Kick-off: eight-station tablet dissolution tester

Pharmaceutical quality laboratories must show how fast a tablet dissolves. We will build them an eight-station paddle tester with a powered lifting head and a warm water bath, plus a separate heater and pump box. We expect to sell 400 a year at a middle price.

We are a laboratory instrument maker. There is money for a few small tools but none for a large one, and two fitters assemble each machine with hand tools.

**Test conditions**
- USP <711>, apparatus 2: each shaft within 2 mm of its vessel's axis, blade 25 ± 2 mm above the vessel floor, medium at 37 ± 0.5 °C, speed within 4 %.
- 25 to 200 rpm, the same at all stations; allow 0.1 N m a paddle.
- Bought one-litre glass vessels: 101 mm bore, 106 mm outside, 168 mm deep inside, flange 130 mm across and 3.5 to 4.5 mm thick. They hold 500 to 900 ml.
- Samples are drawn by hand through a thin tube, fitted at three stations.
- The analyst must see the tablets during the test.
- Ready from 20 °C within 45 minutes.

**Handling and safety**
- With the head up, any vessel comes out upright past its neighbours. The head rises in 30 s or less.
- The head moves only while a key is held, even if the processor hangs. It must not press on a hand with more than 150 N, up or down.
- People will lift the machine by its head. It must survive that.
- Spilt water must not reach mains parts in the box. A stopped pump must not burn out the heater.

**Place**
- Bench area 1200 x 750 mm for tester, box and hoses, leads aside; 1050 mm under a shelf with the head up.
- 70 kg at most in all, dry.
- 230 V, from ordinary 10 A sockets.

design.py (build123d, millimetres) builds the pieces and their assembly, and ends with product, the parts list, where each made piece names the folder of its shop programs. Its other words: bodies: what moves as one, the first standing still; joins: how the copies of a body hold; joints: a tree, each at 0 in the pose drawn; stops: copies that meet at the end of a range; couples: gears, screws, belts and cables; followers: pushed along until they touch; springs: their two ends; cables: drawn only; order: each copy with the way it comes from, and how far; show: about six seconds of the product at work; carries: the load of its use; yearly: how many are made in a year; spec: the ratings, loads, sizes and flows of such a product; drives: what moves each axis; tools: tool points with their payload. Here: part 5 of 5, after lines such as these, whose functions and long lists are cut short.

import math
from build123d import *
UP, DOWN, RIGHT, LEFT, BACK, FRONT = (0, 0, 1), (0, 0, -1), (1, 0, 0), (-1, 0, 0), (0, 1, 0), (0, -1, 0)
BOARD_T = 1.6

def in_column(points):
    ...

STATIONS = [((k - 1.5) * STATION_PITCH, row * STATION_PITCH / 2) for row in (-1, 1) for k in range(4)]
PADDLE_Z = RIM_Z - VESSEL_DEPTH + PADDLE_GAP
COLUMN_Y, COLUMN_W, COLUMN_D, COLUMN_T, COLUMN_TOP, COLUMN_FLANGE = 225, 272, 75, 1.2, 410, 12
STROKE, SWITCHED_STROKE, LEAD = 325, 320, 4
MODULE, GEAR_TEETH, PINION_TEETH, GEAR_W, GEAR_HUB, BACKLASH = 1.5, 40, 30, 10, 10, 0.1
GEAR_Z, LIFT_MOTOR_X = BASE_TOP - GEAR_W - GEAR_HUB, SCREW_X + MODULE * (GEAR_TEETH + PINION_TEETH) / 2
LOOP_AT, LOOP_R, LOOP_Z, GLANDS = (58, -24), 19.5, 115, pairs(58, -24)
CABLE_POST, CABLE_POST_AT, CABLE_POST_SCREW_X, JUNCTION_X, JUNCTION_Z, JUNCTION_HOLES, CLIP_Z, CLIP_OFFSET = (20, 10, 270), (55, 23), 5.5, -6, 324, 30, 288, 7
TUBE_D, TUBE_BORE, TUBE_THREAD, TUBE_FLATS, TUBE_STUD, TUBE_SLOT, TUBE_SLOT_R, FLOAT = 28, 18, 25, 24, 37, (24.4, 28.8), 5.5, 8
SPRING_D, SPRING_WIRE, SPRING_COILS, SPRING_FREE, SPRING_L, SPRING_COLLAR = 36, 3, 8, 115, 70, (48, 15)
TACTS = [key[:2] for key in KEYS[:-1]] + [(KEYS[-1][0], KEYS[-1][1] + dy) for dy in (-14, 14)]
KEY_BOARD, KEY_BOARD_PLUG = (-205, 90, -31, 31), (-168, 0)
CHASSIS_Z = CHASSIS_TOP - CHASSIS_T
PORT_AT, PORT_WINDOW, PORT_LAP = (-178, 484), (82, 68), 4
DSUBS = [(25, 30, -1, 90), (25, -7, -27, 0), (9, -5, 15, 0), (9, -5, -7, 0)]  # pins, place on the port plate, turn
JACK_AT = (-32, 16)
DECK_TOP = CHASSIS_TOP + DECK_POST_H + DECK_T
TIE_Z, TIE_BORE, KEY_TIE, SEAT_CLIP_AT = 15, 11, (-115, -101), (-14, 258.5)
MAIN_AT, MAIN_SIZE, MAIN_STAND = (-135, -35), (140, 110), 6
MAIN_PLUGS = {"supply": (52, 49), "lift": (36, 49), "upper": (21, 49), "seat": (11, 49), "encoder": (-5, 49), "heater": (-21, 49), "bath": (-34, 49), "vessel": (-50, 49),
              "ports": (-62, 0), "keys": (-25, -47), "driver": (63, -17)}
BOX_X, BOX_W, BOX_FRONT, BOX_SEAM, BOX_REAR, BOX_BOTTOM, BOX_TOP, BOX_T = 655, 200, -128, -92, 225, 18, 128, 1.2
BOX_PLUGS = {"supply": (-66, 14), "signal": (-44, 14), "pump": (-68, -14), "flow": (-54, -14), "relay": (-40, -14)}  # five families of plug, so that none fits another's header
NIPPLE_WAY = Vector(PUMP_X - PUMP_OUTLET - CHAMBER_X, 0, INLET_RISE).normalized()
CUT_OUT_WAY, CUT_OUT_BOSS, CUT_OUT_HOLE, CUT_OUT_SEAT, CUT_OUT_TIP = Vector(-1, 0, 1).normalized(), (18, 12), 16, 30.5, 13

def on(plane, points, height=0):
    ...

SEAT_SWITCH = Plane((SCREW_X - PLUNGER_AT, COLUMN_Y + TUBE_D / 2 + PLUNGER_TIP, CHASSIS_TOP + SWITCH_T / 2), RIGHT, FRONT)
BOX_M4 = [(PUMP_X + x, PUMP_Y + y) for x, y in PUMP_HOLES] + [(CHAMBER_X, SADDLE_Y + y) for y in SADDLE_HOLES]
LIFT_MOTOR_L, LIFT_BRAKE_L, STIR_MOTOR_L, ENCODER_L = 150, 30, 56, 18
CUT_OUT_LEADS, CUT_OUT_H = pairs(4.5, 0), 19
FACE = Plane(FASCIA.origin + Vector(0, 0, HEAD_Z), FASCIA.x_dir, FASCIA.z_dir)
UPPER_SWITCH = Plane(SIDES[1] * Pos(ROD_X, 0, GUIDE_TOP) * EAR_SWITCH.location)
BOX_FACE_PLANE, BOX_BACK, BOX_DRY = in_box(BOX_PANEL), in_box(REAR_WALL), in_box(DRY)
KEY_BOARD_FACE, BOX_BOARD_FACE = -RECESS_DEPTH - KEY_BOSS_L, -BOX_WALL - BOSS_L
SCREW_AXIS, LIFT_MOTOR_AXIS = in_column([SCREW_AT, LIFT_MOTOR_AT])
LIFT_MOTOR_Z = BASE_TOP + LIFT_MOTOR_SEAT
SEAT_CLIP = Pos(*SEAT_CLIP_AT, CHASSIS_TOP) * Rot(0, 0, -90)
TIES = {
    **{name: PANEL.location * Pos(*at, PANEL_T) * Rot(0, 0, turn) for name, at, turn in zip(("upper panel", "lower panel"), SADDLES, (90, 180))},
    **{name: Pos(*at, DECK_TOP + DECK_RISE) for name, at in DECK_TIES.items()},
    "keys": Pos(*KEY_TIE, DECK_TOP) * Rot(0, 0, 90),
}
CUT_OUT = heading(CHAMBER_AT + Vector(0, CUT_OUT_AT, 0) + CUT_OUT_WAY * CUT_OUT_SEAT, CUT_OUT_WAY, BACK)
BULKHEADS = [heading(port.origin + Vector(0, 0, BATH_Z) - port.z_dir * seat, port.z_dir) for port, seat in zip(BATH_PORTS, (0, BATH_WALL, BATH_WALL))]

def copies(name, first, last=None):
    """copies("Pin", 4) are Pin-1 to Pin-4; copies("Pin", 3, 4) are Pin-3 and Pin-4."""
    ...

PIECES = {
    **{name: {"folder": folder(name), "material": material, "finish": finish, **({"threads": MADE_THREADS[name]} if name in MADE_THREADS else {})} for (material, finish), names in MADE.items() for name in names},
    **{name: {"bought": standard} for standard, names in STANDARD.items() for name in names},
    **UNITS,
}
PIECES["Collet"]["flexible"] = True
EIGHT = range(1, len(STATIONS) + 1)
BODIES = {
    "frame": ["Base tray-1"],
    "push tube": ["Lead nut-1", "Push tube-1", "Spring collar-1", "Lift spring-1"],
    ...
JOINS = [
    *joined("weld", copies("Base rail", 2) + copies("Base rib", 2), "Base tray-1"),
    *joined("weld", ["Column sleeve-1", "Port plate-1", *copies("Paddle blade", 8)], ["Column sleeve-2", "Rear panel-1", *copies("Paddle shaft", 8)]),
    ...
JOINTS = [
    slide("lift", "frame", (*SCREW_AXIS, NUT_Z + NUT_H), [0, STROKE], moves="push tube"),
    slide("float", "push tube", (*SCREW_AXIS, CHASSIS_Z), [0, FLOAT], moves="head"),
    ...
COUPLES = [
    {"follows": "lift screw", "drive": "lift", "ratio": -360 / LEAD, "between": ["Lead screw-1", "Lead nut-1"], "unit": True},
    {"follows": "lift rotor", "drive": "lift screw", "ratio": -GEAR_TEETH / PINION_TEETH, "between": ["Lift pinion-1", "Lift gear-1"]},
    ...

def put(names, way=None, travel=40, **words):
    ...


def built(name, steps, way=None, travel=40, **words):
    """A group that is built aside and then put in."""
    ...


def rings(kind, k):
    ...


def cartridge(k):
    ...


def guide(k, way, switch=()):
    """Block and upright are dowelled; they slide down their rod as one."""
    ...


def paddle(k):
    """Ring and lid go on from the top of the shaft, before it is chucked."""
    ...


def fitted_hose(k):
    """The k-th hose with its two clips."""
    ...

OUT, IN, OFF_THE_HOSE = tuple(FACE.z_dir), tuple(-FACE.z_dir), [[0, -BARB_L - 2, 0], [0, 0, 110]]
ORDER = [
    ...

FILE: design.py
    *built("column", [
        put("Column foot-1"), put(copies("Dowel", 2), DOWN, 15), put(rings("Screw", 1), DOWN, 15), put(["Thrust bearing seat-1", "Thrust bearing washer-1"], UP, 15), put(["Lead screw-1", "Lead nut-1"], UP, 50),
        put("Lift gear-1", DOWN, 28), put("Gear clip-1", LEFT, 20), put("Set screw-10", FRONT, 35), put(["Lift motor-1", "Lift motor shaft-1"], UP, 45), put(copies("Lift motor screw", 4), DOWN, 25),
        put("Lift pinion-1", DOWN, 25), put("Set screw-11", (math.sin(math.pi / PINION_TEETH), -math.cos(math.pi / PINION_TEETH), 0), 30),
        put(copies("Guide rod", 2), UP, 40), put(copies("Rod socket", 2), DOWN, 20), put(copies("Socket screw", 8) + copies("Rod screw", 2), DOWN, 25),
        *[step for k in (1, 2) for step in built(f"stop {k}", [put(f"Stop bolt-{k}"), put(f"Stop nut-{k}", DOWN, 15)], UP, 15)],
        *built("cable post", [put("Cable post-1"), put(["Junction block-1", "Cable clip-1"], FRONT, 20), put(copies("Column screw", 3), FRONT, 15)], UP, 20), put(copies("Cable post screw", 2), DOWN, 25)], UP, 35),
    put(copies("Column bolt", 4), DOWN, 45), put("Gear guard-1", DOWN, 30), put(copies("Guard screw", 2), DOWN, 30),
    *guide(1, RIGHT), *guide(2, LEFT, [put(["Limit switch-2", "Switch plunger-2"], BACK, 20), put(copies("Switch screw", 3, 4), BACK, 15)]), put(copies("Rod cap", 2), UP, 15), put(copies("Rod screw", 3, 4), UP, 25),
    *built("push tube", [put("Push tube-1"), put("Spring collar-1", UP, 125), put("Lift spring-1", UP, 110)], UP, 345),
    put("Column cover-1", BACK, 50), put("Column cover-2", FRONT, 50), put(copies("Column screw", 4, 7), UP, 15), put("Column cap-1", UP, 185), put(copies("Cap screw", 2), FRONT, 12),
    put(copies("Post collar", 4), UP, 15), put(copies("Post", 4), UP, 15), put(copies("Post screw", 4), DOWN, 50),
    *built("bath", [put("Bath-1"), put("Port pad-1", BULKHEADS[0].z_dir, 15), *[step for k, (port, fitting) in enumerate(zip(BULKHEADS, ["Inlet nozzle-1", *copies("Bulkhead", 2)]), 1) for step in (
        put(f"Bulkhead gasket-{k}", -port.z_dir, 10), put(fitting, -port.z_dir, 48), put(f"Bulkhead nut-{k}", port.z_dir, 42))]], UP, 200),
    put("Vessel plate-1", UP, 20), put(copies("Plate knob", 4), UP, 30), put(copies("Centring ring", 8), UP, 15), put(copies("Vessel", 8), UP, 185),
    put(copies("Vessel peg", 16), UP, 15), put(copies("Peg washer", 16), UP, 15), put(copies("Peg screw", 16), UP, 20), put("Bath probe-1", UP, 160),
    put("Probe holder-1", RIGHT, 20), put("Holder screw-1", DOWN, 15), put("Vessel probe-1", UP, 125),
    *built("head", [
        put("Chassis-1"), put(copies("Cable gland", 2), UP, 15),
        *built("sleeve", [put("Column sleeve-1"), put("Column sleeve-2", FRONT, 20), put(copies("Clinch nut", 4), DOWN, 5)], DOWN, 20), put(copies("Sleeve screw", 4), UP, 20),
        *[step for k in EIGHT for step in cartridge(k)], put(copies("Housing screw", 24), UP, 35),
        put(copies("Wave washer", 8), UP, 30), put(copies("Spindle pulley", 8), UP, 30), put(copies("Set screw", 8), FRONT, 25),
        *[step for k in EIGHT for step in paddle(k)]], UP, 510),
    put(copies("Chassis screw", 6), UP, 30), put(["Limit switch-1", "Switch plunger-1"], BACK, 30), put(copies("Switch screw", 2), UP, 15),
    put("Keeper-1", path=[[4, 0, 0], [0, 0, 35]]), put(copies("Keeper screw", 2), UP, 20), put("Cable clip-2", UP, 15), put(f"Mount screw-{len(TIES) + 1}", UP, 15),
    put(copies("Idler arm", 5), UP, 15), put(copies("Arm washer", 10), UP, 10), put(copies("Arm screw", 10), UP, 20), put(copies("Cluster pillar", 2) + copies("Short pillar", 2) + copies("Tall pillar", 3), UP, 15),
    *[step for k in range(1, 6) for step in built(f"idler {k}", [put(f"Idler-{k}"), put(rings("Pulley", k + 4), DOWN, 15)], UP, 20)], put(copies("Short axle", 2) + copies("Tall axle", 3), UP, 55),
    *[step for k in (1, 2) for step in built(f"cluster {k}", [put(f"Cluster pulley-{k}"), put(rings("Pulley", 2 * k), DOWN, 30), put(f"Cluster spacer-{k}", DOWN, 25), put(rings("Pulley", 2 * k - 1), DOWN, 12)], UP, 30)],
    put(copies("Cluster axle", 2), UP, 65), put(copies("Spindle belt", 2), in_place="wound"),
    *built("stirrer drive", [put("Motor bracket-1"), put(["Stirrer motor-1", "Stirrer motor shaft-1"], UP, 30), put(copies("Motor screw", 5, 8), UP, 60), put("Motor pulley-1", DOWN, 25), put("Set screw-9", FRONT, 30)], UP, 65),

    put(copies("Motor screw", 4), UP, 65), put("Motor belt-1", in_place="wound"), put([*copies("Deck post", 4), *copies("Guard post", 2), "Toothed washer-1"], UP, 15), put("Earth lug-1", UP, 15), put("Deck screw-7", UP, 15),
    *built("deck", [
        put("Deck-1"), put(copies("Driver nut", 2) + copies("Board standoff", 4), DOWN, 12), put(["Power supply-1", "Stepper driver-1", "Main board-1"], UP, 15),
        put(copies("Board screw", 4) + copies("Deck screw", 5, 6), UP, 40), put(copies("Board screw", 5, 6), DOWN, 12),
        put(copies("Deck grommet", 2) + copies("Tie mount", 3, len(TIES)), UP, 12), put(copies("Mount screw", 3, len(TIES)), DOWN, 12)], UP, 150),
    put(copies("Deck screw", 4) + copies("Deck screw", 8, 9), UP, 40),
    *built("rear panel", [
        put("Rear panel-1"), put("Port plate-1", FRONT, 10), put(["Mains inlet-1", "Round socket-1", "Vessel socket-1", "Bath socket-1", "Signal jack-1"], BACK, 35),
        put([*copies("Parallel socket", 2), *copies("Serial socket", 2), *copies("Socket nut", 3), "Jack nut-1", *copies("Tie mount", 2)], FRONT, 20),
        put([*copies("Rear screw", 5, 6), *copies("Jack screw", 8), *copies("Mount screw", 2), "Earth screw-1"], BACK, 15),
        put([*copies("Inlet nut", 2), "Toothed washer-2"], FRONT, 30), put("Earth lug-2", FRONT, 12), put("Earth nut-1", FRONT, 12)], BACK, 40),
    put("Rear strip-1", BACK, 10), put(copies("Rear screw", 4), BACK, 15),
    *built("head cover", [
        put("Head cover-1"), put(copies("Cover block", 4) + copies("Panel block", 2), DOWN, 40), put(copies("Key boss", 7), OUT, 20), put("Overlay spacer-1", OUT, 10), put("Overlay-1", OUT, 10), put("Keymat-1", IN, 10),
        *built("key board", [put("Key board-1"), put(["Display-1", *copies("Key switch", len(TACTS)), *copies("Lamp", 5)], OUT, 10), put(copies("Display screw", 4), IN, 10)], IN, 20),
        put(copies("Boss screw", 7), IN, 15)], UP, 180),
    put("Chin strip-1", DOWN, 20), put(copies("Chin screw", 2) + copies("Cover screw", 2), path=[[0, 0, -30], [0, -100, 0]]), put(copies("Cover screw", 3, 4), DOWN, 30), put(copies("Panel screw", 2), BACK, 20),
    *built("heater box", [
        put("Box tray-1"), put(["Clinch nut-5", "Clinch nut-7"], RIGHT, 5), put(["Clinch nut-6", "Clinch nut-8"], LEFT, 5), put("Clinch nut-9", DOWN, 5),
        put([*copies("Rubber pad", 7, 10), "Earth screw-2"], DOWN, 15), put([*copies("Pad nut", 7, 10), "Toothed washer-3"], UP, 20), put("Earth lug-3", UP, 15), put("Earth nut-2", UP, 15),
        put(["Mains inlet-2", "Round socket-2"], BACK, 35), put(copies("Rear screw", 7, 8), BACK, 15), put([*copies("Inlet nut", 3, 4), "Socket nut-4"], FRONT, 30),
        *built("manifold", [
            put("Manifold-1"), put("Manifold plate-1", FRONT, 10), put(copies("Panel screw", 9, 10), FRONT, 15), put("Hose barb-1", LEFT, 15), put(copies("Hose barb", 2, 3), FRONT, 15), put("Hose barb-4", BACK, 15),
            put(copies("Well seal", 2), UP, 10), put(copies("Well cover", 2), UP, 10), put(copies("Well screw", 8), UP, 20), put(copies("Cap seal", 2), UP, 10), put(copies("Well cap", 2), UP, 15)], BACK, 40),
        put(copies("Panel screw", 5, 8), FRONT, 20), put(copies("Link hose", 2), FRONT, 50), put(["Hose clip-14", "Hose clip-16"], FRONT, 50), put(["Hose clip-13", "Hose clip-15"], FRONT, 20),
        *built("chamber", [
            put("Chamber tube-1"), put("Chamber saddle-1", DOWN, 25), put("Chamber head-1", FRONT, 10), put("Chamber end-1", BACK, 10), put("Chamber nipple-1", NIPPLE_WAY, 10), put("Cut-out boss-1", CUT_OUT_WAY, 10),
            put("Heater-1", FRONT, 145), put("Heater washer-1", FRONT, 20), put("Flow switch-1", BACK, 15), put("Thermal cut-out-1", CUT_OUT_WAY, 22)], path=OFF_THE_HOSE),
        put(["Pump-1", "Pump rotor-1"], path=OFF_THE_HOSE), put(copies("Floor screw", len(BOX_M4)), DOWN, 25), *fitted_hose(5),
        *built("partition", [
            put("Box partition-1"), put(copies("Clinch nut", 10, 11), UP, 5), put(copies("Clinch nut", 12, 13) + copies("Grommet", 2), FRONT, 8),
            put(["Pump supply-1", "Solid-state relay-1", "Toothed washer-5"], LEFT, 20), put([*copies("Box screw", 10, 11), *copies("Floor screw", 7, 8), "Earth screw-4"], RIGHT, 12),
            put("Earth lug-5", LEFT, 12), put("Earth nut-4", LEFT, 12)], path=[[0, -17, 0], [0, 0, 110]]),
        put(copies("Box screw", 6, 7), DOWN, 25), put(copies("Box screw", 8, 9), BACK, 12), put("Partition bead-1", in_place="poured"),
        *built("box fascia", [
            put("Box fascia-1"), put(copies("Panel block", 3, 4) + copies("Board boss", 4), BACK, 40), put("Fascia lap-1", BACK, 20), put("Lap seal-1", BACK, 20), put("Box overlay-1", FRONT, 10),
            put(["Heater switch-1", "Heater rocker-1"], FRONT, 35), put(["Power switch-1", "Power rocker-1"], FRONT, 35),
            *built("heater board", [put("Heater board-1"), put(copies("Lamp", 6, 7), FRONT, 10)], BACK, 30), put(copies("Boss screw", 8, 11), BACK, 30)], FRONT, 40),
        put(copies("Panel screw", 3, 4), DOWN, 25),
        *built("box cover", [put("Box cover-1"), put("Partition seal-1", DOWN, 115), put("Earth screw-3", LEFT, 12), *[put(name, RIGHT, 12) for name in ("Toothed washer-4", "Earth lug-4", "Earth nut-3")]], UP, 115),
        put(["Box screw-1", "Box screw-3"], LEFT, 12), put(["Box screw-2", "Box screw-4"], RIGHT, 12), put("Box screw-5", UP, 12)], UP, 130),
    put([*copies("Hose coupling", 2), "Drain plug-1"], UP, 60), *[step for k in range(5) for step in fitted_hose(k)],
    put([*copies("Mains plug", 2), *copies("Round plug", 2), "Bath plug-1"], BACK, 25), put("Vessel plug-1", UP, 25),
]


def cable(d, colour, body, *points):
    """Points lie on the body, until the name of another stands among them."""
    bodies, spots = [], []
    for point in points:
        if isinstance(point, str):
            body = point
        else:
            bodies.append(body)
            spots.append(Vector(point))
    ways = [(b - a).normalized() for a, b in zip(spots, spots[1:])]
    heads = [(a + b).normalized() for a, b in zip(ways[:1] + ways, ways + ways[-1:])]
    return {"d": d, "finish": f"{colour} rubber", "through": [[on_body, [round(c, 1) for c in spot], [round(c, 2) for c in way]] for on_body, spot, way in zip(bodies, spots, heads)]}


def twin(d, body, *points):
    return [cable(d, colour, body, *[Vector(p) + Vector(side * 0.6 * d, 0, 0) for p in points]) for colour, side in (("red", -1), ("black", 1))]


def main_plug(name):
    """From above onto a plug of the main board."""
    x, y = MAIN_AT[0] + MAIN_PLUGS[name][0], MAIN_AT[1] + MAIN_PLUGS[name][1]
    return [(x, y, DECK_TOP + MAIN_STAND + BOARD_T + height) for height in (14, 0)]


def tied(name, across=0, up=0):
    """Where a lead enters and leaves its tie; on the deck, from the rear to the front."""
    return [(TIES[name] * Pos(across, along, TIE_Z + up)).position for along in (7, -7)]


def box_plug(name):
    """From a plug on the back of the heater board."""
    return [on(BOX_FACE_PLANE, [BOX_PLUGS[name]], BOX_BOARD_FACE - BOARD_T - depth)[0] for depth in (0, 16)]


def boxed(*points):
    return [(BOX_X + x, y, z) for x, y, z in points]


LOOP_X, LOOP_Y = in_column([LOOP_AT])[0]
CABLES = [
    cable(7, "black", "head", (203, 313.5, 473), (203, 325, 471), (204, 352, 430), "frame", (225, 345, 120), (270, 380, 14), (380, 450, 3.6), (900, 470, 3.6)),
    cable(7, "grey", "frame", *boxed((-62, 266, 104), (-62, 280, 103), (-62, 340, 84), (-55, 425, 26), (20, 465, 3.6), (260, 440, 3.6))),
    cable(5, "grey", "head", (-50, 306.5, 556), (-50, 316, 555), (-50, 338, 520), "frame", (-60, 335, 120), (-20, 370, 10), (200, 420, 2.6), (400, 420, 2.6), (500, 395, 45), (575, 325, 52), (593, 280, 45), (593, 259, 45)),
    cable(4, "black", "head", (-104, 306.5, 556), (-104, 315, 555), (-104, 333, 525), "frame", (-150, 320, 160), (-185, 260, 150), (-175, 215, 290), (-110, 172, 335), (-25, 130, 345), (0, 118, 322), (0, 118, 307)),
    cable(4, "black", "frame", (340.5, 110, 301), (341, 112, 307), (352, 132, 306), (366, 166, 250), (360, 178, 170), (340, 184, 130), (345, 200, 70), (378, 212, 42), (432, 196, 24), (438, 160, 6), (400, 146, 2.1), (330, 170, 2.1),
          (268, 215, 2.1), (245, 285, 2.1), (210, 314, 2.1), (160, 318, 2.1), (-130, 318, 2.1), (-150, 318, 2.1), (-170, 318, 3), (-205, 318, 7), (-222, 318, 9.3), (-236, 318, 9.3)),
    cable(2.5, "brown", "head", (210, 243.5, 485), (210, 225, 487), (209.5, 190, 501), *tied("mains", -2.6, -3), *tied("mains front", -2.6, -3), (213, 40, 502), (219, 18, 493), (213, 5, 489), (203.5, 3, 489)),
    cable(2.5, "blue", "head", (196, 243.5, 485), (197, 225, 489), (210, 190, 505), *tied("mains", 0, -1), *tied("mains front", 0, -1), (218, 40, 505), (225, 12, 495), (216, -6, 490), (203.5, -8, 489)),
    cable(2.5, "green", "head", (203, 243.5, 485), (203, 232, 482), (186, 215, 462), (172, 222, 442), (179, 225, 433), (189, 225, 432)),
    cable(2.5, "green", "head", (192, 225, 434), (193, 222, 448), (212, 206, 484), (214.5, 186, 502), *tied("mains", 2.6, -3), *tied("mains front", 2.6, -3), (223, 40, 501), (231, 4, 489), (219, -17, 489), (203.5, -19, 489)),
    cable(2.5, "green", "head", (191, 227, 432), (184, 243, 434), (160, 260, 436), (120, 268.5, 441), (70, 268.5, 441), (-70, 268.5, 441), (-120, 268.5, 441), (-195, 266, 438), (-213, 269, 438)),
    cable(4, "red", "head", (203.5, -58, 489), (213, -59, 489), (226, -76, 492), (208, -94, 497), (80, -94, 512), (44, -80, 515), (28.5, -76, 506), (27.5, -76, 497)),
    cable(4, "red", "head", (198, -36, 495), (198, -36, 504), (182, -30, 518), (60, 30, 518), (-50, 34, 514), (-78, 20, 511), *main_plug("supply")),
    *twin(2, "head", *main_plug("driver")[::-1], (-58, -48, 516), (8, -36, 519), (25, -31, 510), (27.5, -30, 497)),
    cable(5, "black", "head", (27.5, 2, 497), (28, 4, 504), (32, 22, 509), (46, 95, 509), *tied("motors", -2.6)[::-1], (52, 178, 513), (42, 199, 528), (24, 207, 536), (8, 207, 537)),
    cable(4, "grey", "head", (-7, 215.5, 555), (-20, 215.5, 553), (-38, 208, 535), (-46, 182, 514), *tied("switches", 0, 1.5), (-56, 122, 506), (-88, 88, 504), (-130, 50, 506), (-139, 27, 508), *main_plug("encoder")),
    cable(4, "grey", "head", (-50, 259.5, 556), (-50, 250, 555), (-54, 228, 541), (-66, 186, 514), *tied("sockets", 2.2, -2), (-78, 122, 503), (-108, 90, 503), (-148, 52, 506), (-155, 27, 508), *main_plug("heater")),
    cable(4, "grey", "head", (-77, 259.5, 556), (-73, 249, 555), (-62, 228, 542), (-70, 186, 516), *tied("sockets", -2.2, -2), (-84, 124, 503), (-118, 96, 503), (-175, 56, 506), (-184, 27, 508), *main_plug("vessel")),
    cable(4, "grey", "head", (-104, 259.5, 556), (-107.5, 251, 555), (-119, 245, 549), (-136, 228, 529), (-148, 188, 509), *tied("bath", 0, -3), (-156, 110, 497), (-164, 60, 497), (-168, 28, 507), *main_plug("bath")),
    *[cable(1.2, "grey", "head", (PORT_AT[0] + x, inner, PORT_AT[1] + z), (PORT_AT[0] + x, inner - 14, PORT_AT[1] + z), (-196 + side, 208, 496), (-200 + side, 184, 503), *tied("ports", side, -4), *tied("ports front", side, -4),
            (-200 + side, -15, 506), *main_plug("ports")) for side, (x, z, inner) in zip((2.6, 1.3, 0, -1.3, -2.6), [*[(x, z, 257.5) for _, x, z, _ in DSUBS], (*JACK_AT, 255)])],
    # The key board's ribbon has 440 free behind its tie, laid in a loop on the deck: it is plugged and unplugged with the cover lifted clear
    *[cable(1.2, colour, "head", *[Vector(p) + Vector(side, 0, side) for p in (
        *main_plug("keys")[::-1], (-157, -93, 503), (-144, -101, 493), *tied("keys", 0, -3), (-85, -101, 483), (-50, -101, 479), (60, -101, 479), (70, -107, 479), (60, -113, 479), (-100, -113, 479), (-148, -113, 480),
        (-164, -120, 482), (-168, -127, 474), on(FACE, [KEY_BOARD_PLUG], KEY_BOARD_FACE - BOARD_T)[0])]) for colour, side in (("red", -0.65), ("black", 0.65))],
    # The motor's loop hangs free between gland and clamp: 533 long, where the full stroke needs 520. Its points stand with the frame
    cable(5, "black", "head", *main_plug("lift")[::-1], (-92, 32, 510), (-40, 64, 498), (44, 88, 496), (61, 120, 502), *tied("motors", 2.6)[::-1], (LOOP_X + 1, LOOP_Y - 21, 510), (LOOP_X, LOOP_Y - 5, 505),
          *[(LOOP_X, LOOP_Y, z) for z in (492, 466, 420)], "frame", (LOOP_X, LOOP_Y, 395), (LOOP_X, LOOP_Y, LOOP_Z + 25), (LOOP_X, LOOP_Y, LOOP_Z), (LOOP_X, LOOP_Y + LOOP_R, LOOP_Z - LOOP_R),
          *[(LOOP_X, LOOP_Y + 2 * LOOP_R, z) for z in (LOOP_Z, LOOP_Z + 8, CLIP_Z - 8, CLIP_Z, CLIP_Z + 5)], (57, 236, JUNCTION_Z - 20), (54.5, 234, JUNCTION_Z - 11)),
    *[cable(2.2, colour, "frame", (41, 234, JUNCTION_Z + z), (34, 234, JUNCTION_Z + z - 1), (28, (y + 234) / 2, JUNCTION_Z - 20), (LIFT_MOTOR_X, y, 250), (LIFT_MOTOR_X, y, LIFT_MOTOR_Z + LIFT_MOTOR_L + 6))
      for colour, y, z in (("red", 213, -4), ("black", 237, 4))],
    # The brake's two cores
    cable(2.5, "grey", "frame", (41, 234, JUNCTION_Z - 8.5), (36.5, 233.5, JUNCTION_Z - 11), (35.5, 231, JUNCTION_Z - 24), (39.5, 227.5, 262), (LIFT_MOTOR_X + 12, COLUMN_Y, 242),
          (LIFT_MOTOR_X + 12, COLUMN_Y, LIFT_MOTOR_Z + LIFT_MOTOR_L + 6)),
    *[cable(2, colour, "head", *on(UPPER_SWITCH, [(14, 0), (26, 0)], pin), (side - LOOP_X - 2, LOOP_Y + 5, 320), *[(side - LOOP_X, LOOP_Y, z) for z in (380, 466, 494)], (side - 56, 194, 503), (side - 51, 175, 504),
            *tied("switches", side - 1.6, -2.8), (side - 54, 120, 498), (side - 108, 50, 500), (side - 113, 27, 506), *[(x + side, y, z) for x, y, z in main_plug("upper")]) for colour, pin, side in (("red", 0, 1.1), ("white", 5, -1.1))],
    # The seat switch's leads are clamped to the chassis, and rise behind the motor's bracket, outside the belt
    *[cable(2, colour, "head", *on(SEAT_SWITCH, [(14, 0), (20, 0)], pin), (12 - 2 * side, 257, 433), *[(SEAT_CLIP * Pos(-CLIP_OFFSET, along, 3 + side)).position for along in (14, -6)],
            (-36, 268.5, 433.5 + side), (-62, 268.5, 434.5 + side), (side - 73, 263, 446), (side - 69, 257, 480), *tied("lower panel", -side), *tied("upper panel", -side), (side - 32, 249, 528), (side - 37, 225, 517), (side - 44, 184, 505),
            *tied("switches", side + 2.4, -1.8), (side - 52, 122, 502), (side - 116, 54, 503), (side - 123, 27, 506), *[(x + side, y, z) for x, y, z in main_plug("seat")]) for colour, pin, side in (("red", 0, 1.05), ("white", 5, -1.05))],
    *[cable(2.5, colour, "frame", *boxed((-62 + x, 196, 92), (-62 + x, 182, 96), (-62 + x, 140, 114), (-62 + x, -44, 116), (-40 + x, -64 + x / 2, 116), (20, -66 + x / 2, 106), (60 + x, -74, 100),
                                         (67 + 5 * x / 7, -88, 84), (67 + 5 * x / 7, -100, 81))) for colour, x in (("brown", -7), ("blue", 7))],
    cable(2.5, "green", "frame", *boxed((-62, 196, 92), (-62, 186, 88), (-74, 180, 60), (-84, 182, 36), (-84, 176, 27), (-84, 166, 25.2))),
    cable(2.5, "green", "frame", *boxed((-84, 163, 27.2), (-80, 156, 38), (-62, 120, 32), (-60, -36, 31), (-50, -58, 32), (-20, -62, 34), (40, -64, 42), (62, -72, 48), (73, -70, 51), (74, -63, 51))),
    # The cover's earth lead is 290 long, so that the cover can be laid beside the box
    cable(2.5, "green", "frame", *boxed((-83, 165, 27.2), (-83, 160, 40), (-81, 130, 48), (-80, 72, 52), (-80, 54, 75), (-80, 72, 100), (-79, 140, 104), (-79, 160, 108), (-88, 164, 112), (-96, 156, 112), (-96.3, 146, 112))),
    cable(2.5, "green", "frame", *boxed((-85, 165, 27.2), (-80, 160, 46), (-60, 144, 60), (-44, 147, 62), (-39.7, 156, 62))),
    cable(2.5, "green", "frame", *boxed((-41.7, 159, 62), (-52, 154, 52), (-56, 134, 42), (-56, 56, 42), (-52, 42, 48), (-49, 46, 58), (-49, 57, 58))),
    cable(2.5, "brown", "frame", *boxed((62, -100, 69), (61, -91, 70), (49, -84, 75), (37, -91, 80), (36, -100, 81))),
    cable(2.5, "blue", "frame", *boxed((72, -100, 69), (73, -88, 68), (79, -74, 61), (79, -63, 59))),
    cable(4, "black", "frame", *boxed((64, -100, 69), (63, -88, 62), (42, -78, 40), (-36, -70, 32), (-66, -54, 36), (-68, 10, 37), (-60, 30, 52), (-50, 42, 68), (-49, 57, 68))),
    cable(2.5, "brown", "frame", *boxed((36, -100, 69), (35, -90, 74), (24, -78, 88), (-40, -72, 106), (-72, -52, 111), (-78, -30, 112), (-78, -22, 104))),
    cable(2.5, "brown", "frame", *boxed((-78, 2, 104), (-80, 0, 113), (-86, -22, 120), (-76, -62, 121), (0, -76, 120), (48, -70, 116), (58.5, -57, 112), (58.5, -40, 112), (44, -12, 113), (27, 13, 110)),
          *[on(CUT_OUT, CUT_OUT_LEADS[:1], CUT_OUT_H + out)[0] for out in (12, 0)]),
    cable(2.5, "brown", "frame", *[on(CUT_OUT, CUT_OUT_LEADS[1:], CUT_OUT_H + out)[0] for out in (0, 12)],
          *boxed((30, 33, 115), (48, 16, 119), (60, -14, 114), (61.5, -38, 112), (61.5, -56, 112), (66, -70, 98), (69, -76, 72), (69, -71, 61), (69, -63, 59))),
    *twin(2, "frame", *box_plug("supply"), *boxed((-84, -70, 88), (-91, -38, 84), (-91, 18, 84), (-76, 40, 86), (-52, 44, 86), (-49, 57, 86))),
    *twin(2, "frame", *box_plug("signal"), *boxed((-70, -74, 98), (-92, -42, 96), (-92, 60, 96), (-90, 150, 70), (-66, 195, 46), (-62, 212, 45))),
    *twin(2, "frame", *box_plug("pump"), *boxed((-50, -80, 72), (-10, -68, 106), (0, -56, 113.3), (0, -40, 113.3), (6, 20, 104), (18, 54, 76), (20, 68, 68))),
    *twin(1.6, "frame", *box_plug("flow"), *boxed((-36, -80, 72), (-6, -69, 102), (0, -56, 110.5), (0, -40, 110.5), (8, -15, 110.5), (18, 50, 112), (44, 110, 106), (68, 138, 102), (74, 146, 91))),
    *twin(1.6, "frame", *box_plug("relay"), *boxed((-52, -76, 50), (-74, -44, 38), (-78, -18, 38), (-78, -10, 46))),
]

product = {
    "name": "Tablet dissolution tester with heater box",
    "yearly": 400,
    "pieces": PIECES,
    "bodies": BODIES,
    "joins": JOINS,
    "joints": JOINTS,
    "stops": [{"joint": "lift", "at": 0, "between": ["Upright-1", "Stop bolt-2"]}, {"joint": "lift", "at": STROKE, "between": ["Bush cap-1", "Rod cap-2"]},
              {"joint": "float", "at": 0, "between": ["Chassis-1", "Push tube-1"]}, {"joint": "float", "at": FLOAT, "between": ["Keeper-1", "Push tube-1"]}],
    "springs": [{"copy": "Lift spring-1", "from": ["push tube", [*SCREW_AXIS, CHASSIS_Z - SPRING_L]], "to": ["head", [*SCREW_AXIS, CHASSIS_Z]]}],
    "couples": COUPLES,
    "followers": [
        {"joint": "seat switch", "between": ["Switch plunger-1", "Push tube-1"], "toward": 1}, {"joint": "upper limit", "between": ["Switch plunger-2", "Rod cap-1"], "toward": 1},
        *[{"joint": f"lid {k}", "between": [f"Lid-{k}", f"Vessel-{k}"], "toward": -1} for k in EIGHT],
    ],
    "drives": [
        {"joint": "lift", "by": ["Lift motor-1", "Lift motor shaft-1"], "rated": 325, "peak": 390, "speed": 15},
        {"joint": "spindle 1", "by": ["Stirrer motor-1", "Stirrer motor shaft-1"], "rated": 1.5, "peak": 3, "speed": 1200},
        {"joint": "pump rotor", "by": ["Pump-1", "Pump rotor-1"], "rated": 0.04, "peak": 0.08, "speed": 18000},
    ],
    "tools": [{"on": f"Paddle blade-{k}", "at": [*at, PADDLE_Z], "payload_kg": 0.1} for k, at in enumerate(STATIONS, 1)],
    # Head, 230 V 1 A: C14 inlet with switch and fuse T2A to the power supply; earth to chassis, supply and rear panel.
    # Head, 24 V 6.5 A from the power supply: stepper driver (2.8 A a phase to the stirrer motor; step, direction and enable from the main board)
    #   and main board: logic behind a fuse of 0.5 A; the lift's bridge and brake behind one of 1.5 A. The bridge feeds the lift motor (1 N m at 1.8 A) through the column loop; a trimmer sets its limit, up to 0.94 A.
    #   Head and tube weigh 250 N. On each machine the limit is set to a gauged push of 75 N more, which takes 0.68 to 0.87 A at a friction of 0.10 to 0.15.
    #   The brake has its own two cores in the loop, and takes 0.25 A from a transistor that the bridge's two inputs switch on.
    #   Each of its inputs runs through a lift key and a switch: up through the upper switch, down through the seat switch. Whichever opens, the bridge shorts the motor and the brake shuts, without the processor.
    #   The head then stops within 0.5; the upper switch trips 5 below the rod caps, and the tube has 8 to sink.
    # Head, 5 V 0.5 A from the main board's converter: encoder, key board with display and lamps, Pt100 inputs (1 mA from a 4.096 V reference), data ports, signal to the box.
    # Box, 230 V 4.5 A: C14 inlet with switch and fuse T6.3A, power rocker, pump supply; heater rocker, solid-state relay, thermal cut-out, heater;
    #   earth to tray, cover, heater, partition (with the relay's heat sink) and pump supply.
    # Box, 24 V 1.1 A from the pump supply: heater board, pump (0.8 A), and the relay's input in series with the flow switch.
    # The lift keys are hold-to-run by their wiring; the inlet's switch cuts both drives of the head.
    "cables": CABLES,
    "order": ORDER,
    "show": [
        {"move": {"spindle 1": -720, "pump rotor": 2160}, "seconds": 2, "steady": True},
        {"move": {"lift": SWITCHED_STROKE}, "seconds": 2},
        {"move": {"lift": 0}, "seconds": 2},
        {"move": {"spindle 1": -1080, "pump rotor": 3240}, "seconds": 1, "steady": True},
    ],
    "carries": [{"on": ["Bath-1"], "newtons": 170}, {"on": copies("Vessel", 8), "newtons": 80}],
    "spec": {
        "grams": 61000,
        "volts": 230,
        "watts": 1200,
        "hot": {"Heater-1": 70},
        "mates": [["Motor bracket-1", "NEMA 23"]],
        "loads": [{"joint": "spindle 1", "newton_metres": 0.8}],
        "flows": [{"of": "water", "bar": 0.4, "in": [round(c, 1) for c in BULKHEADS[1].origin], "out": [round(c, 1) for c in BULKHEADS[0].origin], "bore": 8}],
    },
}
